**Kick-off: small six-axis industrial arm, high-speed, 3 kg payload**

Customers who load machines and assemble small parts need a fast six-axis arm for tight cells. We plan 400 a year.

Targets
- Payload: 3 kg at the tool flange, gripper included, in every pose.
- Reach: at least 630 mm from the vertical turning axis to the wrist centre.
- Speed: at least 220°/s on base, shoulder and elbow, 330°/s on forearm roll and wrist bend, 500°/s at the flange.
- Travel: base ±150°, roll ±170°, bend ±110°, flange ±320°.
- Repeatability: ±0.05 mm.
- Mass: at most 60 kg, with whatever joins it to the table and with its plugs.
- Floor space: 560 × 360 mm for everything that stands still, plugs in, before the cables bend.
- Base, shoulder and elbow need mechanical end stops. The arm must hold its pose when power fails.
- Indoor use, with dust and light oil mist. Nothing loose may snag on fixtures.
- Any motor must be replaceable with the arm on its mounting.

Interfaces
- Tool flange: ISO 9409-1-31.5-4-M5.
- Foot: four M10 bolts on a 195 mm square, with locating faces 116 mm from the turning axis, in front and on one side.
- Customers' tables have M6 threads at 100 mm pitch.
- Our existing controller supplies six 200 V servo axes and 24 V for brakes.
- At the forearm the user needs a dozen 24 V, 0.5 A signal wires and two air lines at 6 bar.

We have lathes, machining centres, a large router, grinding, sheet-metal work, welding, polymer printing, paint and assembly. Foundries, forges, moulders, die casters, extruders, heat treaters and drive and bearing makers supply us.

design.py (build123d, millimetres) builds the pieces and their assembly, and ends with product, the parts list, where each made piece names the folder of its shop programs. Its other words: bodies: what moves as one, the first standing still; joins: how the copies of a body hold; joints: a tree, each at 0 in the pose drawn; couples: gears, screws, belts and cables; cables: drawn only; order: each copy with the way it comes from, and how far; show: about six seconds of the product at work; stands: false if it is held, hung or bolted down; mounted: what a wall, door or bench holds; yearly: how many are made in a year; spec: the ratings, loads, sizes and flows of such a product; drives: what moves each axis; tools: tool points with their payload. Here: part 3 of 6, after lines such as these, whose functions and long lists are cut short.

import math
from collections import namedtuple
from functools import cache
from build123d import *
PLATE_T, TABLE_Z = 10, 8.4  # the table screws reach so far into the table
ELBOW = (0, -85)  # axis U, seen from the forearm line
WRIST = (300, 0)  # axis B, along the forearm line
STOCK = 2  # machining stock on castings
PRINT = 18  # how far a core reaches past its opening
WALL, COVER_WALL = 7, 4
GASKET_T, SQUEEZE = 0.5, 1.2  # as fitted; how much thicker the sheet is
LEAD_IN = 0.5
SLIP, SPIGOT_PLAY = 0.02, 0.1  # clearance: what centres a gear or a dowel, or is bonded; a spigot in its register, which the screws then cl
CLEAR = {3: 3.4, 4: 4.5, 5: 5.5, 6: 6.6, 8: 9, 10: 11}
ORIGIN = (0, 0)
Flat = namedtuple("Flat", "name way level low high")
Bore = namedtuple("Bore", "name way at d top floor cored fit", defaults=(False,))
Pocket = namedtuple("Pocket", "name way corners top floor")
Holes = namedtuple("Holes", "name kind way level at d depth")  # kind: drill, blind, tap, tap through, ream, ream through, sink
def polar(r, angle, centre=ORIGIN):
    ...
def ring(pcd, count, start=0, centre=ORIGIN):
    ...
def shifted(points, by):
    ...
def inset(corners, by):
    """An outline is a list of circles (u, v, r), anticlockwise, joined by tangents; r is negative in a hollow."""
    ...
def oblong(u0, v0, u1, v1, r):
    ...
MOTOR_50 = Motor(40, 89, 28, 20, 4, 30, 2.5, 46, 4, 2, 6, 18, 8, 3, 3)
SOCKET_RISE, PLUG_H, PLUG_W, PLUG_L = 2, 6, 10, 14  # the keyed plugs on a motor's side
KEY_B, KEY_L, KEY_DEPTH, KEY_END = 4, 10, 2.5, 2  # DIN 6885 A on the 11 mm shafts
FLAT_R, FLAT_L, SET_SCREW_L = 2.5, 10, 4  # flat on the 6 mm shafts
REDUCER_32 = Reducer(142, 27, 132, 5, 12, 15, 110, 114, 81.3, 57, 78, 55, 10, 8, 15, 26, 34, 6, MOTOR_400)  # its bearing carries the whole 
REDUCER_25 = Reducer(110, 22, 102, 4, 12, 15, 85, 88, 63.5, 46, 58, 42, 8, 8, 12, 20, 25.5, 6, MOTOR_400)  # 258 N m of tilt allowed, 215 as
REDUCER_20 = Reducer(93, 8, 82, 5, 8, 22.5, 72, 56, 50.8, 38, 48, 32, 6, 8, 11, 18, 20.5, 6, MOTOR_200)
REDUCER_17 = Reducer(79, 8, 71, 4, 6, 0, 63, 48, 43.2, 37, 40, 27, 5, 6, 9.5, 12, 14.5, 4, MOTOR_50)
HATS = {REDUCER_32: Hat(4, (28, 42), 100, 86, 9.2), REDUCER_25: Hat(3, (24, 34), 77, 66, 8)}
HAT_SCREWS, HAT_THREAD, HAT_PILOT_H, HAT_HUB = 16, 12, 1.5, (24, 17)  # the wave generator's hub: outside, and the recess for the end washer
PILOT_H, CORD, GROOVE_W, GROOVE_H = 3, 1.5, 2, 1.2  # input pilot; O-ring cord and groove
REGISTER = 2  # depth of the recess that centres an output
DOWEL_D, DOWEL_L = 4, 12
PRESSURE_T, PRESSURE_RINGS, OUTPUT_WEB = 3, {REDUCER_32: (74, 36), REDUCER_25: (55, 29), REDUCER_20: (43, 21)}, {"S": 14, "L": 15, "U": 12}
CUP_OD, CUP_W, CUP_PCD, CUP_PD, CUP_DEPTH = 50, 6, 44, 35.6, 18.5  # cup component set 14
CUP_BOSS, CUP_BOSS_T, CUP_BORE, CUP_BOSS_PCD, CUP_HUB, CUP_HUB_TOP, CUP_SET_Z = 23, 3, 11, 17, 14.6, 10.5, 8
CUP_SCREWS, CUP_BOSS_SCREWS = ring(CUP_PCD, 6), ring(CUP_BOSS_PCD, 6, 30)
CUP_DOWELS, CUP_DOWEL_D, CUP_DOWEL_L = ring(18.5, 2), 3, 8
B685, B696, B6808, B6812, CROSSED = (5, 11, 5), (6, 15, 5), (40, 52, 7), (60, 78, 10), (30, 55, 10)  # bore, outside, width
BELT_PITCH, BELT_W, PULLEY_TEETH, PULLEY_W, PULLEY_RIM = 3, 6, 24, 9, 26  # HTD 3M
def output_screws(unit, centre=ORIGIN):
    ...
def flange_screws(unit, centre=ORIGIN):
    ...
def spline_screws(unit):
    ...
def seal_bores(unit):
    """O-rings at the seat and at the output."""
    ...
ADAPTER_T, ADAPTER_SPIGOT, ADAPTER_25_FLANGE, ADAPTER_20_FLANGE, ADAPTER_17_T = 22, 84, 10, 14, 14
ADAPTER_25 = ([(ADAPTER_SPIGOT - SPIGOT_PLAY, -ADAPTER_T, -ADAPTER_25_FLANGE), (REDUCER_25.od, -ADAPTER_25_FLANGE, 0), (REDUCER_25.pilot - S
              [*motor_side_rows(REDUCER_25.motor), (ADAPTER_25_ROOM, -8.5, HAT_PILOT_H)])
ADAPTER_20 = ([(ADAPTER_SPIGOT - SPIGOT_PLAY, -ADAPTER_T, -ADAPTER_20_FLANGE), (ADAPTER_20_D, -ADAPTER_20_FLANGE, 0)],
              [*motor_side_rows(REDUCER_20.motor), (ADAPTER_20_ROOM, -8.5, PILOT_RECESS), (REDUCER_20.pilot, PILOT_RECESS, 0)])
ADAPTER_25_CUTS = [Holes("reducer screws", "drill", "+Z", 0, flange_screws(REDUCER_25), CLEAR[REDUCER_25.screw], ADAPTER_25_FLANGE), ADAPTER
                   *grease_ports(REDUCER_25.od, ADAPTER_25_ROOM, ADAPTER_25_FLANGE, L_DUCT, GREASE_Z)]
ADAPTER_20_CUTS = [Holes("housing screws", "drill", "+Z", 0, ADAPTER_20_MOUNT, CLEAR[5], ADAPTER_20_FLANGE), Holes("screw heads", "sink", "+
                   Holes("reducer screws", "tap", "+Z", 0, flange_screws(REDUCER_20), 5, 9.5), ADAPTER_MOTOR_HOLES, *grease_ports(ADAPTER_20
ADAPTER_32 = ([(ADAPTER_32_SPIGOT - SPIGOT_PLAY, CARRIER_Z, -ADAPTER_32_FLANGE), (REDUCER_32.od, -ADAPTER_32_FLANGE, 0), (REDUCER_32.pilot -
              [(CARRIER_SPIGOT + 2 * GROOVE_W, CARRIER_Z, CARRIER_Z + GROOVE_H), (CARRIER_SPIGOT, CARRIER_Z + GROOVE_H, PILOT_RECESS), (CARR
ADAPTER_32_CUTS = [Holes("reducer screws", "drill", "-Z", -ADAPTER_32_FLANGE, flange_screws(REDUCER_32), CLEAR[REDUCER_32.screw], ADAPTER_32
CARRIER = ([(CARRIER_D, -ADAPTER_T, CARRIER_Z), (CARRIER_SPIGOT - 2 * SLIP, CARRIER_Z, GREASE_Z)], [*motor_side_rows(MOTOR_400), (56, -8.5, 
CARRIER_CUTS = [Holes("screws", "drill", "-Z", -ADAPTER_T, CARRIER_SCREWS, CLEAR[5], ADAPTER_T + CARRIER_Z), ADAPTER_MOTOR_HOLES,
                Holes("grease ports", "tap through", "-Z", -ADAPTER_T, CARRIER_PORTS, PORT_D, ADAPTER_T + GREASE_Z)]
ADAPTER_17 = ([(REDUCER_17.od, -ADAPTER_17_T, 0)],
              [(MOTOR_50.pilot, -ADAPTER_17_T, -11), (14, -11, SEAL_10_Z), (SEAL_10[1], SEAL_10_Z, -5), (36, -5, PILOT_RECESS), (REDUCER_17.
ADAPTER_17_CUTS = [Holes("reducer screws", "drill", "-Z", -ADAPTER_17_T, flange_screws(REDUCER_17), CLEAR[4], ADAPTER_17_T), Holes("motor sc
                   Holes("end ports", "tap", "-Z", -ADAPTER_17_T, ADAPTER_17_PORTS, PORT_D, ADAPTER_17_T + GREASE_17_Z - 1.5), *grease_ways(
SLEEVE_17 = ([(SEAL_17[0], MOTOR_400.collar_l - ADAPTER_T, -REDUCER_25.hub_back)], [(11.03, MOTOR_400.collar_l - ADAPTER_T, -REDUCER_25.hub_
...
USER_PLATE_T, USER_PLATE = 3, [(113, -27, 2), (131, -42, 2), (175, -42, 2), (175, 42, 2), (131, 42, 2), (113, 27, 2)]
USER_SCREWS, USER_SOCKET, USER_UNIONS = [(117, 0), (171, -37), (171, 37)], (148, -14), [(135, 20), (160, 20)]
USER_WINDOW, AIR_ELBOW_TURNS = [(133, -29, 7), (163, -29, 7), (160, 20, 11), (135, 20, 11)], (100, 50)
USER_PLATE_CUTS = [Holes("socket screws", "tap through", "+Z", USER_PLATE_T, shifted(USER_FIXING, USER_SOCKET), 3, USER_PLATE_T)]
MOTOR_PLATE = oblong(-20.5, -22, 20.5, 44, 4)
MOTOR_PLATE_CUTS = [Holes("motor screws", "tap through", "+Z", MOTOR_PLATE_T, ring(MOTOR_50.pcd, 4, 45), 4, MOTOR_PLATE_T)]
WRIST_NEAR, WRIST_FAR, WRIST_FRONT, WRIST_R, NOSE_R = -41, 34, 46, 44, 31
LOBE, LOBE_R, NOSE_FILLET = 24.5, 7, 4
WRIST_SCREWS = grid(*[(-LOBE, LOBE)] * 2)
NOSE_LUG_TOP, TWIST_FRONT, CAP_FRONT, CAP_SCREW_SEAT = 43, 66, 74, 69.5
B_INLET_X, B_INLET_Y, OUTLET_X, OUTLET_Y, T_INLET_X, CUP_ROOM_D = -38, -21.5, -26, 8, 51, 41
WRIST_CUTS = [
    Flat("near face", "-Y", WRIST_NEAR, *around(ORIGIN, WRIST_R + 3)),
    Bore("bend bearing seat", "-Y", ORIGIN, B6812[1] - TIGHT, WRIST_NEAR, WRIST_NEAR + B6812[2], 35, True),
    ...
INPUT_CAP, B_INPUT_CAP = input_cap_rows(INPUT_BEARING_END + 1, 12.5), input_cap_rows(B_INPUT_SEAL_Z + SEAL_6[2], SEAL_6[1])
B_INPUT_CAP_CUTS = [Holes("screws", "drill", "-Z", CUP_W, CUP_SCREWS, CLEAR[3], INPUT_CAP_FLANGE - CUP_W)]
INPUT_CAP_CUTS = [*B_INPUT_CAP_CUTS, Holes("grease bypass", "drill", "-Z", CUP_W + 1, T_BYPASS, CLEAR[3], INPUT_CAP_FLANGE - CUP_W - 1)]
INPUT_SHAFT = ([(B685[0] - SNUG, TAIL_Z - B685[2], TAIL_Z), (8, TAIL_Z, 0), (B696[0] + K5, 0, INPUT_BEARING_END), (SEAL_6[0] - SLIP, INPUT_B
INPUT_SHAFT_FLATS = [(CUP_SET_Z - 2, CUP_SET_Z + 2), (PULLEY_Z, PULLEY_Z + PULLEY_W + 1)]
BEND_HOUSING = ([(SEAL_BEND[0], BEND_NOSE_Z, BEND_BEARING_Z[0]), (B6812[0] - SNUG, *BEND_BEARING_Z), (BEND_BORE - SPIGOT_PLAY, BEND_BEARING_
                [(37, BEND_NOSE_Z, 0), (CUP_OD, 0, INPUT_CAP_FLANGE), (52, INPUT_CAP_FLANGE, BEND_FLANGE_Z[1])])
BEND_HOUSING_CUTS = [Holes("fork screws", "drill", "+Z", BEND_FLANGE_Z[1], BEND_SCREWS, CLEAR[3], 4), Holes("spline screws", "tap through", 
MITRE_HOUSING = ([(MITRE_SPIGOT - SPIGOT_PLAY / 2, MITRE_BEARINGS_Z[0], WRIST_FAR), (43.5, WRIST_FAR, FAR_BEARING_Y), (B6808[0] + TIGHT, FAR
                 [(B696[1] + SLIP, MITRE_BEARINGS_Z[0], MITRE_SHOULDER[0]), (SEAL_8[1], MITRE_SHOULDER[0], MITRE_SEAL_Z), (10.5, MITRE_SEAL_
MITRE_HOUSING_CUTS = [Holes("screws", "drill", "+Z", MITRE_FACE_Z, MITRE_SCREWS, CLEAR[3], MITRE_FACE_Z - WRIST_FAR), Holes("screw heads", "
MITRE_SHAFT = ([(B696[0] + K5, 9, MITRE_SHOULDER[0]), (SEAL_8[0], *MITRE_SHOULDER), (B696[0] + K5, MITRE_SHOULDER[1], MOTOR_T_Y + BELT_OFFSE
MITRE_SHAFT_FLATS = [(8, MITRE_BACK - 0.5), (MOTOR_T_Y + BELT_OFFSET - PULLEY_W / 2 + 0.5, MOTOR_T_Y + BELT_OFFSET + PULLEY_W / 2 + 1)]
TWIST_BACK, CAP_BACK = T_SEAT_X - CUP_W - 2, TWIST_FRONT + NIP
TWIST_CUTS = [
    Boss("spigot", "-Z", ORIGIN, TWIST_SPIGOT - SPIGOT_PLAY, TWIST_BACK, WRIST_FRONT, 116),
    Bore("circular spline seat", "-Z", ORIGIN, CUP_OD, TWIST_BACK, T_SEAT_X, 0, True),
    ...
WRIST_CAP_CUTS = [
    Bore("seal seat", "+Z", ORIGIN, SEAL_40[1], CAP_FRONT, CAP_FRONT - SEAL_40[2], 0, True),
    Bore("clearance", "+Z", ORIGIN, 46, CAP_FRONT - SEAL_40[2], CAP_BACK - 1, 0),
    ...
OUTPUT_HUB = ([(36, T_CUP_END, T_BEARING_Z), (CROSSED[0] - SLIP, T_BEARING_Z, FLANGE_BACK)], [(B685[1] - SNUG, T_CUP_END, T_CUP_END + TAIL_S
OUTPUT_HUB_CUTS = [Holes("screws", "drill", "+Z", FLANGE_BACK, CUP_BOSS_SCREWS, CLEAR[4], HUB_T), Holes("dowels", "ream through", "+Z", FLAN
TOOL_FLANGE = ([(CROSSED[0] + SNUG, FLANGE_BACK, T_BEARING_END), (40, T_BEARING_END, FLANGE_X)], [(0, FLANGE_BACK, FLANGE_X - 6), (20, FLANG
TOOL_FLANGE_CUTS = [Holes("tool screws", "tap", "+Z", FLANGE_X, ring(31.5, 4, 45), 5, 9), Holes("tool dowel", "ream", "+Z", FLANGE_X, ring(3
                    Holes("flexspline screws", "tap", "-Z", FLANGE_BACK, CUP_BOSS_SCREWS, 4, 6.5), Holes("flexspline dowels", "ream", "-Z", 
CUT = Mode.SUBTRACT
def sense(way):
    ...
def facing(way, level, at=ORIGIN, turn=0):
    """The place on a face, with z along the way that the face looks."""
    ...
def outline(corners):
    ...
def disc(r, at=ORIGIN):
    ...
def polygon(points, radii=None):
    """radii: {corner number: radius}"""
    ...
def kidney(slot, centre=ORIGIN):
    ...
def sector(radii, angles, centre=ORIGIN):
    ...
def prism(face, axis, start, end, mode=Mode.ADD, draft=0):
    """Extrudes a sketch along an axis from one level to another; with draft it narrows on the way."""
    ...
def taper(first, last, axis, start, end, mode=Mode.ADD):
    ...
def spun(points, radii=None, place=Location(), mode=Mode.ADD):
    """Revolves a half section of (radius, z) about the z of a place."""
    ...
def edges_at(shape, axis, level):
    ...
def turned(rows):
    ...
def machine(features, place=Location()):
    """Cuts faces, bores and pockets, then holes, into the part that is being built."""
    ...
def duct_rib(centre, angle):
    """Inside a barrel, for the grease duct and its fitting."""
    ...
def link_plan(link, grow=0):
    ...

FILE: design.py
def make_harness_holder():
    """A wall with a window for each connector, on a foot; y runs up the arm."""
    upper, lower, rim = LINKS["U power"], LINKS["Wrist encoder"], 2.1
    wide, narrow = (abs(link.at[0]) + link.w / 2 + rim for link in (upper, lower))
    step, top = lower.at[1] + lower.h / 2, upper.at[1] + upper.h / 2 + rim
    half = [(narrow, 0), (narrow, step), (wide, step + 2), (wide, top)]
    with BuildPart() as holder:
        prism(polygon(half + [(-u, v) for u, v in half[::-1]], {3: 2, 4: 2}), "Y", *LINK_WALL)
        prism(outline(oblong(-11.5, -5, 11.5, LINK_WALL[1], 1)), "Z", 0, LINK_FOOT_T)
        for window in [*[shifted(link_plan(link, LINK_PLAY), link.at) for link in LINKS.values()], AIR_SLOT]:
            prism(outline(window), "Y", *LINK_WALL, CUT)
        with Locations(*LINK_SCREWS):
            Cylinder(CLEAR[4] / 2, 2 * LINK_FOOT_T, mode=CUT)
    return holder.part


# ================================================================ Elbow housing
@cache
def elbow_housing_skin():
    back, front = CASE_BACK - STOCK, CASE_FRONT + STOCK
    with BuildPart() as case:
        spun([(0, 0), (CASE_R, 0), (CASE_R, 79), (COLLAR_R + 1, CASE_FRONT), (COLLAR_R + 1, front), (0, front)], {2: 12}, facing("+X", 0))
        prism(outline(CASE_SECTION), "X", back, 0)
    with BuildPart() as barrel:
        prism(outline(shifted(ELBOW_RIM, ELBOW)), "Y", ELBOW_NEAR - STOCK, -40)
        spun([(0, -40), (ELBOW_R, -40), (ELBOW_R, 44), (ELBOW_FAR_R, 56), (ELBOW_FAR_R, ELBOW_FAR + STOCK), (0, ELBOW_FAR + STOCK)], {2: 10, 3: 10}, facing("+Y", 0, ELBOW))
    with BuildPart() as duct:
        prism(polygon(DUCT_SECTION, {2: 10}), "X", *DUCT_X)
        fillet(duct.edges().filter_by(lambda e: e.center().Y > 60 and e.center().Z > -40 and abs((e % 0.5).X) < 0.1), 5)
    with BuildPart() as skin:
        add(case.part)
        add(barrel.part)
        fillet(skin.edges(Select.NEW), 6)
        add(duct.part)
        prism(outline(inset(SIDE_OUTLINE, -1)), "Y", 20, SIDE_SEAT + STOCK)
        prism(outline(inset(SIDE_OUTLINE, -2.5)), "Y", SIDE_SEAT + STOCK, CASE_R + 5, CUT)
        for x, y in RIBS:
            prism(outline([(x, -y, RIB_W / 2 + 1), (x, y, RIB_W / 2 + 1)]), "Z", RIB_TOP - 24, RIB_TOP, draft=3)
            fillet(skin.edges(Select.NEW), 1.2)
        prism(polygon([(72, -64), (84, ZERO_LUG_END), (103, ZERO_LUG_END), (103, -63), (CASE_FRONT + STOCK, -62), (72, -55)], {1: 3}), "Y", -ZERO_LUG_W / 2, ZERO_LUG_W / 2)
        prism(disc(GUIDE_R, U_ZERO), "Y", U_ZERO_BOSS_Y, ELBOW_FAR + STOCK)
        prism(sector((ELBOW_FAR_R - 3, U_LUG_R[1]), U_LUG_ANGLES, ELBOW), "Y", *U_LUG_Y)  # stop lug
        prism(disc(U_LUG_R[0], ELBOW), "Y", ELBOW_FAR + STOCK, U_LUG_Y[1] + 1, CUT)  # room for the elbow ring
    return skin.part


@cache
def elbow_housing_room():
    """One room round drives U and R, with a bulkhead for each."""
    r, cored = CASE_R - WALL + 0.5, ADAPTER_SPIGOT / 2 - STOCK
    with BuildPart() as case:
        spun([(0, -12), (r, -12), (r, 77), (COLLAR_SPIGOT / 2 - STOCK, 77), (COLLAR_SPIGOT / 2 - STOCK, CASE_FRONT + PRINT), (0, CASE_FRONT + PRINT)], {2: 4}, facing("+X", 0, turn=-90))
        prism(outline(inset(CASE_SECTION, WALL - 0.5)), "X", CASE_BACK - PRINT, -8)
        for at in REAR_SCREWS:
            prism(outline([(*at, 6), (at[0] * 1.15, at[1] * 1.1, 8)]), "X", CASE_BACK - STOCK, CASE_BACK + 14, CUT)
        prism(outline(inset(SIDE_OUTLINE, -WALL - 1)), "Y", SIDE_SEAT - 13, CASE_R, CUT)
    with BuildPart() as room:
        prism(outline(shifted(inset(ELBOW_RIM, WALL - 1), ELBOW)), "Y", ELBOW_NEAR - PRINT, -46)
        prism(disc(ELBOW_R - WALL + 1, ELBOW), "Y", -46, 0)
        add(case.part)
        for at in shifted(ELBOW_SCREWS, ELBOW):
            prism(disc(6.5, at), "Y", ELBOW_NEAR - STOCK, ELBOW_NEAR + 16, CUT)
        prism(disc(ELBOW_R - 1, ELBOW), "Y", U_SEAT_Y - BULKHEAD_T, U_SEAT_Y + STOCK, CUT)  # bulkhead U
        prism(polygon([(-CASE_R, -46), (CASE_R, -46), (CASE_R, CASE_R), (-CASE_R, CASE_R)]), "X", R_SEAT_X - STOCK, R_SEAT_X + R_BULKHEAD_T, CUT)  # bulkhead R
        spun([(0, U_SEAT_Y - BULKHEAD_T - 1), (cored, U_SEAT_Y - BULKHEAD_T - 1), (cored, U_SEAT_Y + STOCK), (CHAMBER_R, U_SEAT_Y + STOCK), (CHAMBER_R, ELBOW_FAR + PRINT), (0, ELBOW_FAR + PRINT)], place=facing("+Y", 0, ELBOW))
        seat, body, bore = REDUCER_17.od / 2 + 2, REDUCER_17.body / 2 + 2, REDUCER_17.body / 2 - STOCK
        spun([(0, CASE_BACK), (seat, CASE_BACK), (seat, R_SEAT_X - STOCK), (bore, R_SEAT_X - STOCK), (bore, R_SEAT_X + R_BULKHEAD_T), (body, R_SEAT_X + R_BULKHEAD_T), (body, 14), (R_ROOM_R, 22), (R_ROOM_R, 76), (0, 76)], place=facing("+X", 0))
        prism(kidney((52, 16, 110, 175)), "X", R_SEAT_X - 5, R_SEAT_X + R_BULKHEAD_T + 3)  # way for the leads of motors U and R
        prism(polygon([(36, -48), (90, -48), (90, -5), (54, 29), (36, 29)], {2: 8}), "X", DUCT_X[0] + 6, DUCT_X[1] - 5)
        prism(outline(SIDE_OPENING), "Y", 30, SIDE_SEAT + PRINT)
        prism(disc(GUIDE_R - 0.5, U_ZERO), "Y", U_ZERO_BOSS_Y, ELBOW_FAR, CUT)
        prism(disc(7, CASE_PLUG), "Z", CASE_BOSS_Z, CASE_R, CUT)
        prism(duct_rib(ELBOW, 270), "Y", U_RIB_Y, U_SEAT_Y - BULKHEAD_T + 1, CUT)
    return room.part


def make_elbow_housing():
    with BuildPart() as housing:
        add(elbow_housing_skin())
        add(elbow_housing_room(), mode=CUT)
        machine(ELBOW_CUTS)
    return housing.part


# ================================================================ Forearm
@cache
def forearm_skin():
    with BuildPart() as skin:
        prism(outline(FORE_OUTLINE), "Y", FORE_NEAR - STOCK, FORE_FAR + STOCK)
        prism(outline(oblong(FORK_ROOT, FORK_NEAR, 400, FORK_FAR, 3)), "Z", -60, 60, CUT)
        prism(outline(oblong(FORE_NEAR + 1, 1 - FORE_HALF, FORE_FAR - 1, FORE_HALF - 1, 4)), "X", FORE_BACK - STOCK, FORE_BACK + 4)
        for x in FORE_PADS:
            taper(oblong(x - 17, -29, x + 17, 29, 10), oblong(x - 9, -25, x + 9, 25, 6), "Z", FORE_HALF - 1, FORE_PAD_TOP)
        prism(polygon([(FORE_BACK - STOCK, -45), (FORE_BACK - STOCK, ZERO_LUG_END - 3), (122, ZERO_LUG_END - 3), (124, -45)], {2: 2}), "Y", -ZERO_LUG_W / 2, ZERO_LUG_W / 2)
        prism(outline(oblong(116, -2, 130, 2, 1)), "Z", ZERO_LUG_END - 4, -60, CUT)  # groove in the lug
    return skin.part


@cache
def forearm_room():
    """The motor room, open on both sides, and a belt tray in each arm of the fork."""
    root = FORK_ROOT - WALL
    with BuildPart() as room:
        prism(outline(oblong(FORE_BACK_IN, -FORE_INSIDE, root, FORE_INSIDE, 5)), "Y", FORE_NEAR, FORE_FAR)
        prism(outline(FORE_TRAY), "Y", FORE_NEAR - PRINT, BEND_SEAT_Y - STOCK)
        prism(outline(FORE_TRAY), "Y", FORE_FAR + PRINT, RETAINER_Y + STOCK)
        for at in FORE_SCREWS:
            for face, inward in ((FORE_NEAR - STOCK, 1), (FORE_FAR + STOCK, -1)):
                prism(disc(6.5, at), "Y", face, face + 16 * inward, CUT)
        prism(outline(shifted(oblong(-19, 29, 30, 62, 4), MOTOR_B_AT)), "Y", MOTOR_B_Y - STOCK, MOTOR_B_Y + LEDGE_T, CUT)  # ledges of the motor plates
        prism(outline(shifted(oblong(-19, 29, 19, 62, 4), MOTOR_T_AT)), "Y", MOTOR_T_Y + STOCK, MOTOR_T_Y - LEDGE_T, CUT)
        prism(disc(6, B_ZERO), "Y", B_GUIDE_Y, FORK_NEAR, CUT)
        prism(disc(ROLL_RING[0] / 2 + 1), "X", FORE_BACK_IN, ROLL_SEAT + STOCK, CUT, draft=10)  # pad of the pressure ring
        prism(disc(BEND_BORE / 2 - STOCK, WRIST), "Y", FORE_NEAR, FORK_NEAR + 3)
        prism(disc(22, WRIST), "Y", FORE_FAR, FORK_NEAR + 3)
        prism(disc(ROLL_BORE / 2 - STOCK), "X", FORE_BACK - PRINT, ROLL_SEAT + STOCK + 1)
        prism(disc(ROOT_HOLE / 2), "X", root - 1, FORK_ROOT + PRINT)  # the key reaches the roll screws through here
    return room.part


def make_forearm():
    with BuildPart() as forearm:
        add(forearm_skin())
        add(forearm_room(), mode=CUT)
        machine(FORE_CUTS)
    return forearm.part


# ================================================================ Wrist body
def nose_plan(lug):
    """The round nose with four screw lobes, in (y, z); one lobe may carry the lug of the zeroing hole."""
    edge = LOBE + LOBE_R
    with BuildSketch() as plan:
        Circle(NOSE_R + 0.5)
        with Locations(*WRIST_SCREWS):
            Circle(LOBE_R)
        if lug:
            add(outline([(-LOBE, LOBE, LOBE_R), (-15, LOBE, 3), (-15, NOSE_LUG_TOP - 3, 3), (3 - edge, NOSE_LUG_TOP - 3, 3)]))
        fillet(plan.vertices().filter_by(lambda v: abs(math.hypot(v.X, v.Y) - NOSE_R - 0.5) < 0.01 and min(abs(v.X), abs(v.Y)) > 1), NOSE_FILLET)
    return plan.face()


@cache
def wrist_body_skin():
    with BuildPart() as skin:
        spun([(0, WRIST_NEAR - STOCK), (WRIST_R, WRIST_NEAR - STOCK), (WRIST_R, -28), (NOSE_R - 4, -17), (NOSE_R - 6, WRIST_FAR + STOCK), (0, WRIST_FAR + STOCK)], {2: 4, 3: 6}, facing("+Y", 0))
        prism(outline(oblong(-NOSE_R - 1, -NOSE_R - 1, NOSE_R + 1, NOSE_R + 1, 8)), "X", 18, WRIST_FRONT + STOCK)
        taper(oblong(-22, -20, 24, 20, 8), oblong(-NOSE_R - 1, -NOSE_R - 1, NOSE_R + 1, NOSE_R + 1, 8), "X", 2, 18)
        prism(outline(oblong(-NOSE_R - 0.5, 20, -12, NOSE_LUG_TOP, 3)), "X", 8, WRIST_FRONT + STOCK)
        prism(disc(6.5, (B_INLET_Y, 0)), "X", -CUP_ROOM_D / 2 - 3, B_INLET_X, draft=2)
    return skin.part


def wrist_body_room():
    """The bores as they are cored."""
    with BuildPart() as room:
        for f in WRIST_CUTS:
            if isinstance(f, Bore) and f.d > 20:
                s = sense(f.way)
                prism(disc(f.d / 2 - STOCK), f.way[1], f.floor + s * STOCK, s * (WRIST_FRONT + PRINT))
    return room.part


def make_wrist_body():
    with BuildPart() as body:
        add(wrist_body_skin())
        machine(WRIST_CUTS)
    return body.part


# ================================================================ Cast covers
# way: where it looks; rim, crown: levels; screws lie in scallops, on seats so far above the rim; notch: the scallops' radius.
# flare, spread: how much a scallop widens toward the edge, and toward the crown. hollows: (circle, floor) of other recesses. dowels: places of bosses inside.
Cover = namedtuple("Cover", "way rim crown rim_outline crown_outline edge screws seat notch middle flare spread hollows dowels", defaults=(3, 2, (), ()))
SHOULDER_CUP = Cover("-Y", BARREL_NEAR - GASKET_T, SHOULDER_END, SHOULDER_RIM, SHOULDER_CROWN, 8, SHOULDER_SCREWS, CUP_SEAT, 5.5, ORIGIN)
ELBOW_CUP = Cover("-Y", ELBOW_NEAR - GASKET_T, ELBOW_END, ELBOW_RIM, ELBOW_CROWN, 6, ELBOW_SCREWS, CUP_SEAT, 5, ORIGIN)
REAR_CAP = Cover("-X", CASE_BACK - GASKET_T, REAR_END, CASE_SECTION, REAR_CROWN, 11, REAR_SCREWS, REAR_SEAT, 7, (0, -20), 6, 4, [(REAR_SCOOP, REAR_SCOOP_X)])
ARM_COVER = Cover("+Y", ARM_SEAM, ARM_CROWN, ARM_OUTLINE, inset(ARM_OUTLINE, 6), 6, ARM_SCREWS, ARM_COVER_SEAT, 5.5, None, dowels=ARM_DOWELS)
SIDE_COVER = Cover("+Y", SIDE_SEAT + GASKET_T, SIDE_CROWN, SIDE_OUTLINE, [(19, 9, 5), (48, -12, 5), (73, -12, 5), (73, 29, 5), (19, 29, 5)], 2, SIDE_SCREWS, SIDE_SCREW_SEAT, 5, (48, 11))
FORE_CROWN = [(FORE_BACK + 9, 11 - FORE_HALF, 3), (*WRIST, FORE_HALF - 8), (FORE_BACK + 9, FORE_HALF - 11, 3)]
NEAR_COVER = Cover("-Y", FORE_NEAR - GASKET_T, NEAR_LOW, FORE_OUTLINE, FORE_CROWN, 4, FORE_SCREWS, FORE_SCREW_SEAT, 5, None)
FAR_COVER = NEAR_COVER._replace(way="+Y", rim=FORE_FAR + GASKET_T, crown=FAR_LOW)


def scallop(cover, at, grow=0):
    """The recess of one screw, open to the cover's edge."""
    if cover.middle:
        out = Vector(*at) - Vector(*cover.middle)
    else:
        edge = outline(cover.rim_outline).outer_wire()
        out = edge.closest_points(Vertex(*at, 0))[0] - Vector(*at)
    far = Vector(*at) + out.normalized() * 16
    return outline([(*at, cover.notch + grow), (far.X, far.Y, cover.notch + grow + cover.flare)])


def cover_cuts(cover):
    s, box = sense(cover.way), outline(cover.rim_outline).bounding_box()
    back = "+-"[s > 0] + cover.way[1]
    return [Flat("rim", back, cover.rim, (box.min.X - 1, box.min.Y - 1), (box.max.X + 1, box.max.Y + 1)),
            Holes("screws", "drill", back, cover.rim, cover.screws, CLEAR[4], cover.seat + 1),
            Holes("screw seats", "sink", cover.way, cover.rim + s * (cover.seat + 1), cover.screws, 8, 1)]


def cover_skin(cover, raised=None):
    """raised: the crown of a higher part over the motors."""
    axis, s = cover.way[1], sense(cover.way)
    land = cover.rim + s * 2
    with BuildPart() as skin:
        taper(cover.rim_outline, cover.crown_outline, axis, land, cover.crown)
        fillet(edges_at(skin, axis, cover.crown), cover.edge)
        if raised:
            with BuildPart() as hump:
                prism(outline(oblong(FORE_BACK, -FORE_HALF, COVER_STEP + 20, FORE_HALF, 3)), axis, land, raised, draft=2)
                prism(polygon([(COVER_STEP + 8, land), (COVER_STEP - 12, raised), (COVER_STEP + 30, raised), (COVER_STEP + 30, land)]), "Z", -FORE_HALF, FORE_HALF, CUT)
                fillet(edges_at(hump, axis, raised), 2)
        prism(outline(cover.rim_outline), axis, land, cover.rim - s * STOCK)
        for at in cover.screws:
            prism(scallop(cover, at, cover.spread), axis, (raised or cover.crown) + s, cover.rim + s * (cover.seat + 1), CUT,
                  draft=math.degrees(math.atan(cover.spread / abs((raised or cover.crown) - cover.rim - s * cover.seat))))
        for circle, floor in cover.hollows:
            prism(outline(inset([circle], -1.5)), axis, cover.crown + s, floor, CUT, draft=2)
    return skin.part


def cover_room(cover, raised=None):
    axis, s = cover.way[1], sense(cover.way)
    slim = lambda corners, by: [(u, v, r - by) if abs(r) > by + 1 else (u, v, 1) for u, v, r in corners]
    with BuildPart() as room:
        if raised:
            inner = lambda by: [(FORE_BACK + by + 3, by + 3 - FORE_HALF, 3), (*WRIST, FORE_HALF - by), (FORE_BACK + by + 3, FORE_HALF - by - 3, 3)]
            taper(inner(FORE_WALL), inner(FORE_WALL + 6), axis, cover.rim - s * STOCK, cover.crown - s * 3.5)
            taper(oblong(FORE_BACK + 5, 5 - FORE_HALF, COVER_STEP, FORE_HALF - 5, 3), oblong(FORE_BACK + 5.5, 6 - FORE_HALF, COVER_STEP - 15, FORE_HALF - 6, 3), axis, cover.rim - s * STOCK, raised - s * COVER_WALL)
        else:
            taper(slim(cover.rim_outline, COVER_WALL + 0.8), slim(cover.crown_outline, COVER_WALL - 0.5), axis, cover.rim - s * STOCK, cover.crown - s * COVER_WALL)
            if cover.edge > COVER_WALL:
                fillet(edges_at(room, axis, cover.crown - s * COVER_WALL), cover.edge - COVER_WALL + 1)
        for at in cover.screws:
            prism(scallop(cover, at, COVER_WALL + cover.spread - 0.5), axis, (raised or cover.crown), cover.rim - s * (STOCK + 1), CUT, draft=cover.spread / 2)
        for circle, floor in cover.hollows:
            prism(outline(inset([circle], -1.5 - COVER_WALL)), axis, cover.crown + s, floor - s * COVER_WALL, CUT, draft=2)
        for at in cover.dowels:
            prism(disc(ARM_DOWEL_BOSS + 0.5, at), axis, cover.crown, cover.rim - s * (STOCK + 1), CUT, draft=1.5)
    return room.part


def cast_cover(cover, raised=None):
    add(cover_skin(cover, raised))
    add(cover_room(cover, raised), mode=CUT)
    machine(cover_cuts(cover))


def make_shoulder_cup():
    with BuildPart() as cup:
        cast_cover(SHOULDER_CUP)
    return cup.part


def make_elbow_cup():
    with BuildPart() as cup:
        cast_cover(ELBOW_CUP)
    return cup.part


def make_rear_cap():
    with BuildPart() as cap:
        cast_cover(REAR_CAP)
        machine(REAR_CAP_CUTS)
    return cap.part


def make_lower_arm_cover():
    with BuildPart() as cover:
        cast_cover(ARM_COVER)
        machine(ARM_COVER_CUTS)
    return cover.part


def make_side_cover():
    with BuildPart() as cover:
        cast_cover(SIDE_COVER)
    return cover.part


NEAR_COVER_CUTS = [Pocket("user window", "-Y", USER_WINDOW, NEAR_HIGH, NEAR_HIGH + COVER_WALL + 1), Holes("user plate screws", "tap through", "-Y", NEAR_HIGH, USER_SCREWS, 4, COVER_WALL),
                   Bore("room for the pulley", "+Y", WRIST, PULLEY_RIM + 6, NEAR_LOW + 3.5, NEAR_LOW + 2.5, 0)]


def make_near_forearm_cover():
    with BuildPart() as cover:
        cast_cover(NEAR_COVER, NEAR_HIGH)
        machine(NEAR_COVER_CUTS)
    return cover.part


def make_far_forearm_cover():
    with BuildPart() as cover:
        cast_cover(FAR_COVER, FAR_HIGH)
    return cover.part


# ================================================================ Turned pieces
def turned_piece(rows, cuts=(), flats=()):
    with BuildPart() as piece:
        turned(rows)
        machine(cuts)
        for start, end in flats:  # for set screws
            prism(polygon([(-5, start), (5, start), (5, end), (-5, end)]), "X", FLAT_R, 5, CUT)
    return piece.part


def make_motor_adapter_32():
    return turned_piece(ADAPTER_32, ADAPTER_32_CUTS)


def make_motor_carrier():
    return turned_piece(CARRIER, CARRIER_CUTS)


def make_motor_adapter_25():
    return turned_piece(ADAPTER_25, ADAPTER_25_CUTS)


def make_motor_adapter_20():
    return turned_piece(ADAPTER_20, ADAPTER_20_CUTS)


def make_motor_adapter_17():
    return turned_piece(ADAPTER_17, ADAPTER_17_CUTS)


def make_output_flange_32():
    return turned_piece(output_flange_rows(REDUCER_32), output_flange_cuts(REDUCER_32))


def make_output_flange_25():
    return turned_piece(output_flange_rows(REDUCER_25), output_flange_cuts(REDUCER_25))


@cache
def make_seal_sleeve_17():
    return turned_piece(SLEEVE_17)


def make_seal_sleeve_10():
    return turned_piece(SLEEVE_10)


@cache
def make_end_washer_16():
    return turned_piece(END_WASHER_16)


def make_end_washer_10():
    return turned_piece(END_WASHER_10)


def make_elbow_ring():
    return turned_piece(ELBOW_RING, ELBOW_RING_CUTS)


def make_roll_collar():
    return turned_piece(COLLAR, COLLAR_CUTS)


def make_roll_shaft():
    return turned_piece(ROLL_SHAFT, ROLL_SHAFT_CUTS)

def make_cable_sleeve():
    return turned_piece(CABLE_SLEEVE)


def make_bend_housing():
    return turned_piece(BEND_HOUSING, BEND_HOUSING_CUTS)


def make_input_cap():
    return turned_piece(INPUT_CAP, INPUT_CAP_CUTS)


def make_b_input_cap():
    return turned_piece(B_INPUT_CAP, B_INPUT_CAP_CUTS)


@cache
def make_input_shaft():
    return turned_piece(INPUT_SHAFT, flats=INPUT_SHAFT_FLATS)


def make_mitre_housing():
    return turned_piece(MITRE_HOUSING, MITRE_HOUSING_CUTS)


def make_mitre_shaft():
    return turned_piece(MITRE_SHAFT, flats=MITRE_SHAFT_FLATS)


def make_output_hub():
    return turned_piece(OUTPUT_HUB, OUTPUT_HUB_CUTS)


def make_tool_flange():
    return turned_piece(TOOL_FLANGE, TOOL_FLANGE_CUTS)


# ================================================================ Milled pieces of the wrist
def make_twist_housing():
    with BuildPart() as housing:
        prism(nose_plan(True), "Z", TWIST_BACK, TWIST_FRONT)
        machine(TWIST_CUTS)
    return housing.part


def make_wrist_cap():
    with BuildPart() as cap:
        prism(nose_plan(False), "Z", CAP_BACK, CAP_FRONT)
        machine(WRIST_CAP_CUTS)
    return cap.part


# ================================================================ Sheet pieces
def blank(corners, holes=(), windows=()):
    """A flat with round holes, each (places, diameter), and windows."""
    with BuildSketch() as flat:
        add(outline(corners))
        for places, d in holes:
            with Locations(*places):
                Circle(d / 2, mode=CUT)
        for window in windows:
            add(outline(window), mode=CUT)
    return flat.face()


def sheet_piece(flat, thickness, cuts=()):
    with BuildPart() as piece:
        prism(flat, "Z", 0, thickness)
        machine(cuts)
    return piece.part


def adapter_plate_flat():
    half = PLATE_SIDE / 2
    return blank(oblong(-half, -half, half, half, 3))


def make_adapter_plate():
    return sheet_piece(adapter_plate_flat(), PLATE_T, PLATE_CUTS)


def connector_panel_flat():
    w, h = SOCKET_CUTOUT[0] / 2, SOCKET_CUTOUT[1] / 2
    return blank(PANEL_OUTLINE, [(PANEL_SCREWS, CLEAR[4]), ([PANEL_USER], USER_HOLE), (PANEL_UNIONS, UNION_D + 0.5)], [shifted(oblong(-w, -h, w, h, 2), at) for at in MAIN_SOCKETS])


def make_connector_panel():
    return sheet_piece(connector_panel_flat(), PANEL_T, PANEL_CUTS)


def turret_cover_flat():
    return blank(DECK_COVER, [(DECK_SCREWS, CLEAR[4])])


def make_turret_cover():
    return sheet_piece(turret_cover_flat(), DECK_COVER_T)


def user_plate_flat():
    return blank(USER_PLATE, [(USER_SCREWS, CLEAR[4]), ([USER_SOCKET], USER_HOLE), (USER_UNIONS, UNION_D + 0.5)])


def make_user_plate():
    return sheet_piece(user_plate_flat(), USER_PLATE_T, USER_PLATE_CUTS)


def motor_plate_flat():
    slots = [[(u - MOTOR_SLIDE / 2, v, CLEAR[4] / 2), (u + MOTOR_SLIDE / 2, v, CLEAR[4] / 2)] for u, v in MOTOR_PLATE_SCREWS]
    return blank(MOTOR_PLATE, [([ORIGIN], MOTOR_50.pilot + 0.2)], slots)


@cache
def make_motor_plate():
    return sheet_piece(motor_plate_flat(), MOTOR_PLATE_T, MOTOR_PLATE_CUTS)


def bearing_retainer_flat():
    return blank([(0, 0, RETAINER_D / 2)], [([ORIGIN], RETAINER_BORE), (RETAINER_SCREWS, CLEAR[3])])


def make_bearing_retainer():
    return sheet_piece(bearing_retainer_flat(), RETAINER_T)


def bearing_shim_flat():
    return blank([(0, 0, B6808[1] / 2 - 0.1)], [([ORIGIN], RETAINER_BORE - 1)])


def make_bearing_shim():
    return sheet_piece(bearing_shim_flat(), BEARING_SHIM_T)


def pressure_ring_flat(unit):
    outside, bore = PRESSURE_RINGS[unit]
    return blank([(0, 0, outside / 2)], [([ORIGIN], bore), (output_screws(unit), CLEAR[unit.out_screw])])


def make_pressure_ring_32():
    return sheet_piece(pressure_ring_flat(REDUCER_32), PRESSURE_T)


def make_pressure_ring_25():
    return sheet_piece(pressure_ring_flat(REDUCER_25), PRESSURE_T)


def make_pressure_ring_20():
    return sheet_piece(pressure_ring_flat(REDUCER_20), PRESSURE_T)


def roll_pressure_ring_flat():
    return blank([(0, 0, ROLL_RING[0] / 2)], [([ORIGIN], ROLL_RING[1]), (ROLL_SCREWS, CLEAR[5])])


def make_roll_pressure_ring():
    return sheet_piece(roll_pressure_ring_flat(), PRESSURE_T)


def stop_bar_flat():
    return blank(oblong(-STOP_BAR[1] / 2, 0, STOP_BAR[1] / 2, STOP_TOP - STOP_Z, 2))


def make_stop_bar():
    return sheet_piece(stop_bar_flat(), STOP_BAR[0])


def scale_plate_flat():
    return blank(oblong(-SCALE_L / 2, -SCALE_W / 2 - SCALE_HOLE_V, SCALE_L / 2, SCALE_W / 2 - SCALE_HOLE_V, 1), [(SCALE_SCREWS, CLEAR[3])])


@cache
def make_scale_plate():
    with BuildPart() as plate:
        prism(scale_plate_flat(), "Z", 0, SCALE_T)
        for u, start, end in SCALE_TICKS:
            with Locations((u, (start + end) / 2, SCALE_T)):
                Box(TICK_W, end - start, 2 * TICK_DEPTH, mode=CUT)
    return plate.part


def make_battery_holder():
    side, top, end = CELL_D, CELL_D, CELL_D + HOLDER_T + HOLDER_FOOT
    half = [(end, 0), (end, HOLDER_T), (side + HOLDER_T, HOLDER_T), (side + HOLDER_T, top + HOLDER_T), (0, top + HOLDER_T), (0, top), (side, top), (side, 0)]
    with BuildPart() as holder:
        prism(polygon(half, {2: HOLDER_T, 3: 2 * HOLDER_T, 6: HOLDER_T, 7: 2 * HOLDER_T}), "Y", -HOLDER_W / 2, HOLDER_W / 2)
        mirror(about=Plane.YZ)
        reach = CELL_L / 2
        tab = [(0, top), (reach, top), (reach, top - HOLDER_TAB), (reach + HOLDER_T, top - HOLDER_TAB), (reach + HOLDER_T, top + HOLDER_T), (0, top + HOLDER_T)]
        for way in (-1, 1):  # tabs over the ends of the cells
            prism(polygon([(way * y, z) for y, z in tab], {1: HOLDER_T, 4: 2 * HOLDER_T}), "X", -HOLDER_TAB / 2, HOLDER_TAB / 2)
        with Locations(*HOLDER_SCREWS):
            Hole(CLEAR[3] / 2)
    return holder.part


def make_battery_board():
    w, h = BOARD_SIZE[0] / 2, BOARD_SIZE[1] / 2
    return sheet_piece(blank(oblong(-w, -h, w, h, 2), [(BOARD_HOLES, 3.2)]), BOARD_T)


def harness_bush_flat():
    """Larger than its bore, and slit to go over the harness."""
    with BuildSketch() as flat:
        Circle(SLEEVE_BORE / 2 + 0.4)
        Circle(BUSH_HOLE / 2, mode=CUT)
        Rectangle(SLEEVE_BORE, 1, align=(Align.MIN, Align.CENTER), mode=CUT)
    return flat.face()


def make_harness_bush():
    return sheet_piece(harness_bush_flat(), BUSH_T)


# ---------------------------------------------------------------- Gaskets
Gasket = namedtuple("Gasket", "outside inside screws fitted", defaults=(GASKET_T,))
PANEL_GASKET = Gasket(PANEL_OUTLINE, BOX_OPENING, PANEL_SCREWS, PANEL_GASKET_T)
TURRET_GASKET = Gasket(DECK_COVER, DECK_OPENING, DECK_SCREWS)
SHOULDER_GASKET = Gasket(SHOULDER_RIM, inset(SHOULDER_RIM, 6), SHOULDER_SCREWS)
ELBOW_GASKET = Gasket(ELBOW_RIM, inset(ELBOW_RIM, 6), ELBOW_SCREWS)
REAR_GASKET = Gasket(CASE_SECTION, inset(CASE_SECTION, 6), REAR_SCREWS)
SIDE_GASKET = Gasket(SIDE_OUTLINE, SIDE_OPENING, SIDE_SCREWS)
FORE_GASKET = Gasket(FORE_OUTLINE, FORE_TRAY, FORE_SCREWS)
USER_GASKET = Gasket(USER_PLATE, USER_WINDOW, USER_SCREWS)


def gasket_flat(gasket):
    with BuildSketch() as flat:
        add(outline(gasket.outside))
        add(outline(gasket.inside), mode=CUT)
        with Locations(*gasket.screws):
            Circle(6.6)
            Circle(CLEAR[4] / 2, mode=CUT)
        add(outline(gasket.outside), mode=Mode.INTERSECT)
    return flat.face()


def gasket_piece(gasket):
    """Drawn as thick as the sheet, about the middle of the joint."""
    with BuildPart() as piece:
        prism(gasket_flat(gasket), "Z", -gasket.fitted * SQUEEZE / 2, gasket.fitted * SQUEEZE / 2)
    return piece.part


def make_panel_gasket():
    return gasket_piece(PANEL_GASKET)


def make_turret_gasket():
    return gasket_piece(TURRET_GASKET)


def make_shoulder_gasket():
    return gasket_piece(SHOULDER_GASKET)


def make_elbow_gasket():
    return gasket_piece(ELBOW_GASKET)


def make_rear_gasket():
    return gasket_piece(REAR_GASKET)


def make_side_gasket():
    return gasket_piece(SIDE_GASKET)


def make_user_gasket():
    return gasket_piece(USER_GASKET)


@cache
def make_forearm_gasket():
    return gasket_piece(FORE_GASKET)


# ================================================================ Standard parts
HEAD = {3: 5.5, 4: 7, 5: 8.5, 6: 10, 8: 13, 10: 16}
KEY = {3: 2.5, 4: 3, 5: 4, 6: 5, 8: 6, 10: 8}
PAN_HEAD = {3: (5.6, 2.4), 4: (8, 3.1), 5: (9.5, 3.7)}
RING_CORNERS = {0: 0.25, 1: 0.25}
WASHER, SPRING_WASHER = {4: (4.3, 9, 0.8), 6: (6.4, 12, 1.6), 10: (10.5, 20, 2)}, (11.1, 18.1, 2.2)


def shank(d, length):
    return [(0, -length), (0.38 * d, -length), (d / 2, 0.12 * d - length), (d / 2, 0)]


def hexagon(across):
    return polygon(ring(across / math.cos(math.radians(30)), 6, 30))


def revolved(section, radii=None):
    with BuildPart() as piece:
        spun(section, radii)
    return piece.part


@cache
def screw(standard, d, length):
    with BuildPart() as piece:
        if standard == "ISO4762":
            spun([*shank(d, length), (HEAD[d] / 2, 0), (HEAD[d] / 2, 0.9 * d), (0.45 * HEAD[d], d), (0, d)])
            prism(hexagon(KEY[d]), "Z", 0.45 * d, d, CUT)
        elif standard == "ISO7045":
            across, high = PAN_HEAD[d]
            spun([*shank(d, length), (across / 2, 0), (across / 2, 0.45 * high), (0.3 * across, high), (0, high)])
            with Locations((0, 0, high)), PolarLocations(0, 2, angular_range=180):
                Box(0.5 * across, 0.13 * across, 1.2 * high, mode=CUT)
        else:
            spun([*shank(d, length), (0, 0)])
            prism(hexagon(d / 2), "Z", -0.4 * length, 0, CUT)
    return piece.part


@cache
def plain_ring(bore, outside, thickness):
    return revolved([(bore / 2, 0), (outside / 2, 0), (outside / 2, thickness), (bore / 2, thickness)])


@cache
def spring_washer():
    with BuildPart() as washer:
        add(plain_ring(*SPRING_WASHER))
        with Locations(Pos(SPRING_WASHER[1] / 2, 0, SPRING_WASHER[2] / 2) * Rot(30, 0, 0)):
            Box(SPRING_WASHER[1] / 2, 0.5, 4 * SPRING_WASHER[2], mode=CUT)
    return washer.part


@cache
def dowel(d, length):
    c = d / 10
    return revolved([(0, 0), (d / 2 - c, 0), (d / 2, c), (d / 2, length - c), (d / 2 - c, length), (0, length)])


@cache
def o_ring(bore, cord=CORD):
    with BuildPart() as piece:
        Torus((bore + cord) / 2, cord / 2)
    return piece.part


@cache
def inner_ring(bearing):
    bore, outside, width = bearing
    land = (bore + 0.32 * (outside - bore)) / 2
    return revolved([(bore / 2, width), (bore / 2, 0), (land, 0), (land, width)], RING_CORNERS)


@cache
def outer_ring(bearing):
    bore, outside, width = bearing
    shield, land = (bore + 0.32 * (outside - bore) + 0.1) / 2, (outside - 0.32 * (outside - bore)) / 2
    return revolved([(outside / 2, 0), (outside / 2, width), (land, width), (land, width - 0.3), (shield, width - 0.3), (shield, 0.3), (land, 0.3), (land, 0)], RING_CORNERS)


def race(r, start, end):
    """The V track of crossed rollers."""
    middle, half = (start + end) / 2, 0.27 * (end - start)
    return [(r, start), (r, middle - half), (r + half, middle), (r, middle + half), (r, end)]


def crossed_inner_ring():
    bore, outside, width = CROSSED
    return revolved([(bore / 2, width), (bore / 2, 0), *race((bore + outside) / 4 - 0.25, 0, width)], RING_CORNERS)


def crossed_outer_ring():
    bore, outside, width = CROSSED
    return revolved([(outside / 2, width), (outside / 2, 0), *race((bore + outside) / 4 - 0.2, 0, width)], RING_CORNERS)


@cache
def shaft_seal(seal):
    r, room, w = seal[0] / 2, (seal[1] - seal[0]) / 2, seal[2]
    case = [(0.93, 0), (1, 0.1), (1, 0.9), (0.93, 1), (0.74, 1), (0.74, 0.28)]
    lip = [(0.32, 0.28), (0.32, 0.56), (0.42, 0.66), (0.32, 0.95), (0.23, 0.95), (0, 0.72), (0.2, 0.28), (0.22, 0)]
    return revolved([(r + a * room, b * w) for a, b in case] + [(r + a * w, b * w) for a, b in lip])


def key_plan(end):
    return outline([(0, end - KEY_END - KEY_L + KEY_B / 2, KEY_B / 2), (0, end - KEY_END - KEY_B / 2, KEY_B / 2)])


@cache
def parallel_key():
    with BuildPart() as piece:
        prism(outline([(u * (KEY_L - KEY_B) / 2, 0, KEY_B / 2) for u in (-1, 1)]), "Z", 0, KEY_B)
    return piece.part


# ================================================================ Servo motors; z = 0 is the flange, the shaft points to +z
def motor_levels(motor):
    """Where stator, brake and encoder end."""
    return motor.brake + motor.encoder - motor.length, motor.encoder - motor.length, -motor.length


def motor_sockets(motor):
    """(x, z) of the power and the encoder socket, on the side that looks to +y."""
    stator, brake, encoder = motor_levels(motor)
    return [(-PLUG_W / 2 - 1, (stator + brake) / 2), (PLUG_W / 2 + 1, (brake + encoder) / 2)]


def motor_body(motor, start, end, socket=None):
    with BuildSketch() as section:
        Rectangle(motor.side, motor.side)
        with PolarLocations(motor.pcd / 2 + 4, 4, start_angle=45):
            SlotCenterToCenter(8, HEAD[motor.screw] + 1.5, mode=CUT)
    prism(section.face(), "Z", start, end)
    if socket:
        prism(outline(shifted(oblong(-PLUG_W / 2, -PLUG_L / 2, PLUG_W / 2, PLUG_L / 2, 1), socket)), "Y", motor.side / 2, motor.side / 2 + SOCKET_RISE)


@cache
def motor_stator(motor):
    half, back = motor.side / 2, motor_levels(motor)[0]
    with BuildPart() as stator:
        prism(outline(oblong(-half, -half, half, half, half / 4)), "Z", -motor.flange, 0)
        prism(disc(motor.pilot / 2 - 0.01), "Z", 0, motor.pilot_h)
        with Locations(*ring(motor.pcd, 4, 45)):
            Hole(CLEAR[motor.screw] / 2)
        motor_body(motor, back, -motor.flange)
        prism(disc(half / 2 + 0.5), "Z", back + 6, -motor.flange - 4, CUT)
        Hole(motor.collar / 2 + 0.03)
    return stator.part


@cache
def motor_brake(motor):
    front, back, _ = motor_levels(motor)
    with BuildPart() as brake:
        motor_body(motor, back, front, motor_sockets(motor)[0])
        prism(disc(0.33 * motor.side + 0.5), "Z", front - 7.3, front - 3.7, CUT)
        prism(disc(motor.collar / 2 + 0.5), "Z", back, front, CUT)
    return brake.part


@cache
def motor_encoder(motor):
    _, front, back = motor_levels(motor)
    with BuildPart() as encoder:
        motor_body(motor, back, front, motor_sockets(motor)[1])
        prism(disc(motor.side / 4 + 2), "Z", front - 12, front, CUT)
    return encoder.part


@cache
def motor_rotor(motor):
    stator, brake, _ = motor_levels(motor)
    core, lining, journal = motor.side / 2, 0.66 * motor.side, motor.collar
    rows = [(core, brake - 8, brake - 6), (journal, brake - 6, stator - 7), (lining, stator - 7, stator - 4), (journal, stator - 4, stator + 6.5), (core, stator + 6.5, -motor.flange - 4.5),
            (journal, -motor.flange - 4.5, motor.collar_l), (motor.shaft, motor.collar_l, motor.shaft_l)]
    with BuildPart() as rotor:
        turned((rows, []))
        machine([Holes("end screw", "tap", "+Z", motor.shaft_l, [ORIGIN], motor.end_screw, 3 * motor.end_screw)])
        if motor is MOTOR_50:
            prism(polygon([(-5, motor.shaft_l - FLAT_L), (5, motor.shaft_l - FLAT_L), (5, motor.shaft_l), (-5, motor.shaft_l)]), "X", FLAT_R, 5, CUT)
        else:
            prism(key_plan(motor.shaft_l), "X", motor.shaft / 2 - KEY_DEPTH, motor.shaft, CUT)
    return rotor.part


@cache
def motor_plug():
    with BuildPart() as plug:
        prism(outline(oblong(-PLUG_W / 2, -PLUG_L / 2, PLUG_W / 2, PLUG_L / 2, 1)), "Z", 0, PLUG_H)
        chamfer(edges_at(plug, "Z", PLUG_H), 0.5)
    return plug.part


# ================================================================ Strain-wave units; z = 0 is the seat, the output looks to +z
def unit_levels(unit):
    """Width of the teeth, end of the cup, end of the housing, and the circle of the crossed rollers."""
    return round(0.15 * unit.pitch_d), unit.length - unit.out_depth - 3, unit.length - REGISTER - 1, (unit.body + unit.out_d) / 4


def hub_end(unit):
    return unit.motor.shaft_l + 0.5 - (ADAPTER_17_T if unit is REDUCER_17 else ADAPTER_T)


def groove(bore, level, way):
    middle = (bore + CORD) / 2
    spun([(middle - GROOVE_W / 2, level), (middle + GROOVE_W / 2, level), (middle + GROOVE_W / 2, level + way * GROOVE_H), (middle - GROOVE_W / 2, level + way * GROOVE_H)], mode=CUT)


@cache
def unit_housing(unit):
    teeth, cup, top, rollers = unit_levels(unit)
    r, pilot, body = unit.pitch_d / 2, unit.pilot / 2 - 0.01, unit.body / 2 - 0.01
    with BuildPart() as housing:
        spun([(r + 0.05, -PILOT_H), (pilot, -PILOT_H), (pilot, 0), (unit.od / 2, 0), (unit.od / 2, unit.flange_t), (body, unit.flange_t), (body, top - LEAD_IN), (body - LEAD_IN, top),
              *race(rollers + 0.05, cup, top)[:0:-1], (rollers + 0.05, cup - 0.5), (r + 1.5, cup - 0.5), (r + 1.5, teeth), (r + 0.05, teeth)])
        groove(seal_bores(unit)[0], 0, 1)
        machine([Holes("screws", "drill", "+Z", unit.flange_t, flange_screws(unit), CLEAR[unit.screw], unit.flange_t)])
    return housing.part


@cache
def unit_flexspline(unit):
    teeth, cup, _, _ = unit_levels(unit)
    r, boss = unit.pitch_d / 2 - 0.05, unit.bore / 2 + 6
    return revolved([(r - 0.8, -1), (r, -1), (r, teeth), (r - 0.3, teeth + 1), (r - 0.3, cup - 2), (r - 2, cup - 0.5), (boss, cup - 0.5), (boss, cup), (unit.bore / 2, cup), (unit.bore / 2, cup - 3),
                     (boss, cup - 3), (boss, cup - 1), (r - 2.2, cup - 1), (r - 0.8, cup - 2.3)])


@cache
def unit_output(unit):
    _, cup, top, rollers = unit_levels(unit)
    r = unit.out_d / 2 - 0.01
    with BuildPart() as output:
        spun([(unit.bore / 2, cup), *race(rollers, cup, top), (r, top), (r, unit.length - LEAD_IN), (r - LEAD_IN, unit.length), (unit.bore / 2, unit.length)])
        groove(seal_bores(unit)[1], unit.length, -1)
        machine([Holes("screws", "sink", "+Z", unit.length, output_screws(unit), unit.out_screw, unit.out_depth), Holes("dowel", "sink", "+Z", unit.length, [(unit.dowel_r, 0)], DOWEL_D + SLIP, DOWEL_L / 2 + 1)])
    return output.part


def hat_housing(unit):
    """The outer ring of the bearing."""
    brim = HATS[unit].brim
    with BuildPart() as housing:
        spun([(unit.od / 2, brim), (unit.od / 2, unit.flange_t), *race(unit.body / 2 + 0.05, brim + 1, unit.flange_t)[:0:-1], (unit.body / 2 + 0.05, brim + 1), (unit.pilot / 2, brim + 1), (unit.pilot / 2, brim)], {1: LEAD_IN})
        with Locations(*flange_screws(unit)):
            Hole(CLEAR[unit.screw] / 2)
    return housing.part


def hat_flexspline(unit):
    (brim, (teeth, end), *_), r, pilot = HATS[unit], unit.pitch_d / 2 - 0.05, unit.pilot / 2
    with BuildPart() as hat:
        spun([(pilot, 0), (unit.od / 2, 0), (unit.od / 2, brim), (r + 1.2, brim), (r - 0.3, brim + 1.5), (r - 0.3, teeth - 1), (r, teeth), (r, end - 1), (r - 0.8, end - 1), (r - 0.8, brim + 1.2), (r + 0.9, brim - 0.5), (pilot, brim - 0.5)])
        groove(seal_bores(unit)[0], 0, 1)
        with Locations(*flange_screws(unit)):
            Hole(CLEAR[unit.screw] / 2)
    return hat.part


def hat_output(unit):
    """The inner ring of the bearing, with the circular spline on it."""
    hat, r, body = HATS[unit], unit.pitch_d / 2, unit.body / 2 - 0.01
    teeth, end = hat.spline
    with BuildPart() as output:
        spun([(r + 1.5, hat.brim + 1), *race(body, hat.brim + 1, unit.flange_t)[:-1], (body, end - LEAD_IN), (body - LEAD_IN, end), (r + 0.05, end), (r + 0.05, teeth), (r + 1.5, teeth)])
        groove(hat.seal, end, -1)
        machine([Holes("screws", "sink", "+Z", end, spline_screws(unit), CLEAR[unit.screw], end - teeth), Holes("threads", "sink", "+Z", teeth, spline_screws(unit), unit.screw, HAT_THREAD)])
    return output.part


def wave_plug(r, width, z=0):
    """The cam with its thin ball bearing; the ellipse of a few tenths isn't drawn."""
    balls, middle = 0.86 * r, z + width / 2
    prism(disc(r), "Z", z, z + width)
    spun([(balls - 0.06 * r, middle), (balls + 0.06 * r, middle), (balls + 0.06 * r, z + width), (balls - 0.06 * r, z + width)], mode=CUT)
    with Locations((0, 0, middle)), PolarLocations(balls, 23):
        Sphere(0.075 * r)


@cache
def unit_wave_generator(unit):
    shaft = unit.motor.shaft / 2
    with BuildPart() as generator:
        if unit in HATS:
            teeth, end = HATS[unit].spline
            wave_plug(unit.pitch_d / 2 - 0.9, end - teeth - 1.5, teeth)
            prism(disc(HAT_HUB[0] / 2), "Z", -unit.hub_back, teeth)
            prism(disc(HAT_HUB[1] / 2), "Z", hub_end(unit), end, CUT)
        else:
            wave_plug(unit.pitch_d / 2 - 0.9, min(unit_levels(unit)[0], hub_end(unit)) - 0.5)
            prism(disc(shaft + 5), "Z", -unit.hub_back, hub_end(unit))
        with BuildSketch() as bore:
            Circle(shaft + 0.01)
            if unit is REDUCER_17:
                with Locations((FLAT_R + 1.01, 0)):
                    Rectangle(2, 2 * shaft, mode=CUT)
            else:
                add(polygon([(0, -KEY_B / 2), (shaft + KEY_B - KEY_DEPTH + 0.3, -KEY_B / 2), (shaft + KEY_B - KEY_DEPTH + 0.3, KEY_B / 2), (0, KEY_B / 2)]))
        extrude(amount=unit.length, both=True, mode=CUT)
    return generator.part


# ---------------------------------------------------------------- Cup component set 14
@cache
def cup_circular_spline():
    return turned_piece(([(CUP_OD - SLIP, 0, CUP_W)], [(CUP_PD + 0.05, 0, CUP_W)]), [Holes("screws", "drill", "+Z", CUP_W, CUP_SCREWS, 3.5, CUP_W)])


@cache
def cup_flexspline():
    r, boss, low = CUP_PD / 2 - 0.12, CUP_BOSS / 2, -CUP_DEPTH
    with BuildPart() as cup:
        spun([(CUP_BORE / 2, low), (boss, low), (boss, low + 0.3), (r - 1.7, low + 0.3), (r - 0.2, low + 1.8), (r - 0.2, -0.5), (r, 0), (r, CUP_W), (r - 0.65, CUP_W), (r - 0.65, low + 2), (r - 1.9, low + 0.7),
              (boss, low + 0.7), (boss, low + CUP_BOSS_T), (CUP_BORE / 2, low + CUP_BOSS_T)])
        with Locations(*CUP_BOSS_SCREWS):
            Hole(CLEAR[4] / 2)
        with Locations(*CUP_DOWELS):
            Hole((CUP_DOWEL_D + SLIP) / 2)
    return cup.part


def set_screw_hole(z):
    prism(disc(1.5, (0, z)), "X", 0, PULLEY_RIM, CUT)


@cache
def cup_wave_generator():
    with BuildPart() as generator:
        wave_plug(CUP_PD / 2 - 0.85, CUP_W - 0.3)
        prism(disc(CUP_HUB / 2), "Z", 0, CUP_HUB_TOP - 0.5)
        prism(disc(4.3), "Z", 0, CUP_HUB_TOP)
        Hole(B696[0] / 2 + 0.01)
        prism(disc(1.5, (0, CUP_SET_Z)), "X", 0, CUP_HUB, CUT)
    return generator.part


# ================================================================ Belts, pulleys and mitre gears
PULLEY_R = PULLEY_TEETH * BELT_PITCH / (2 * math.pi)
BELT_BACK, BELT_LAND, BELT_TOOTH = 0.8, 0.38, [(0.4, 1.1), (0.8, 0.65), (1, 0)]  # half a tooth: along the belt, depth below the land


@cache
def pulley(rims):
    """The motors' pulleys have no rims, so that a belt slides on."""
    rim, tip = (PULLEY_W - BELT_W - 1) / 2 * rims, PULLEY_R - BELT_LAND
    with BuildPart() as wheel:
        with BuildSketch(Plane.XY.offset(rim)):
            Circle(tip)
            with PolarLocations(tip, PULLEY_TEETH):
                SlotOverall(2.56, 2, mode=CUT)
        extrude(amount=PULLEY_W - 2 * rim)
        for z in (0, PULLEY_W - rim) * rims:
            prism(disc(PULLEY_RIM / 2), "Z", z, z + rim)
        Hole(B696[0] / 2 + 0.01)
        set_screw_hole(PULLEY_W / 2)
    return wheel.part


def belt(teeth):
    """Round two equal pulleys, one at the origin and one along +x."""
    run, half_turn = belt_centres(teeth), math.pi * PULLEY_R

    def point(s, height):
        back, s = divmod(s, run + half_turn)
        x, y = (s, PULLEY_R + height) if s < run else polar(PULLEY_R + height, 90 - math.degrees((s - run) / PULLEY_R), (run, 0))
        return (run - x, -y) if back else (x, y)

    tooth = [(-u, h) for u, h in BELT_TOOTH[::-1]] + BELT_TOOTH
    inside = [point((k + 0.5) * BELT_PITCH + u, -BELT_LAND - h) for k in range(teeth) for u, h in tooth]
    with BuildPart() as loop:
        prism(Face(outline([(x, 0, PULLEY_R + BELT_BACK) for x in (0, run)]).outer_wire(), [Wire.make_polygon(inside)]), "Z", -BELT_W / 2, BELT_W / 2)
    return loop.part
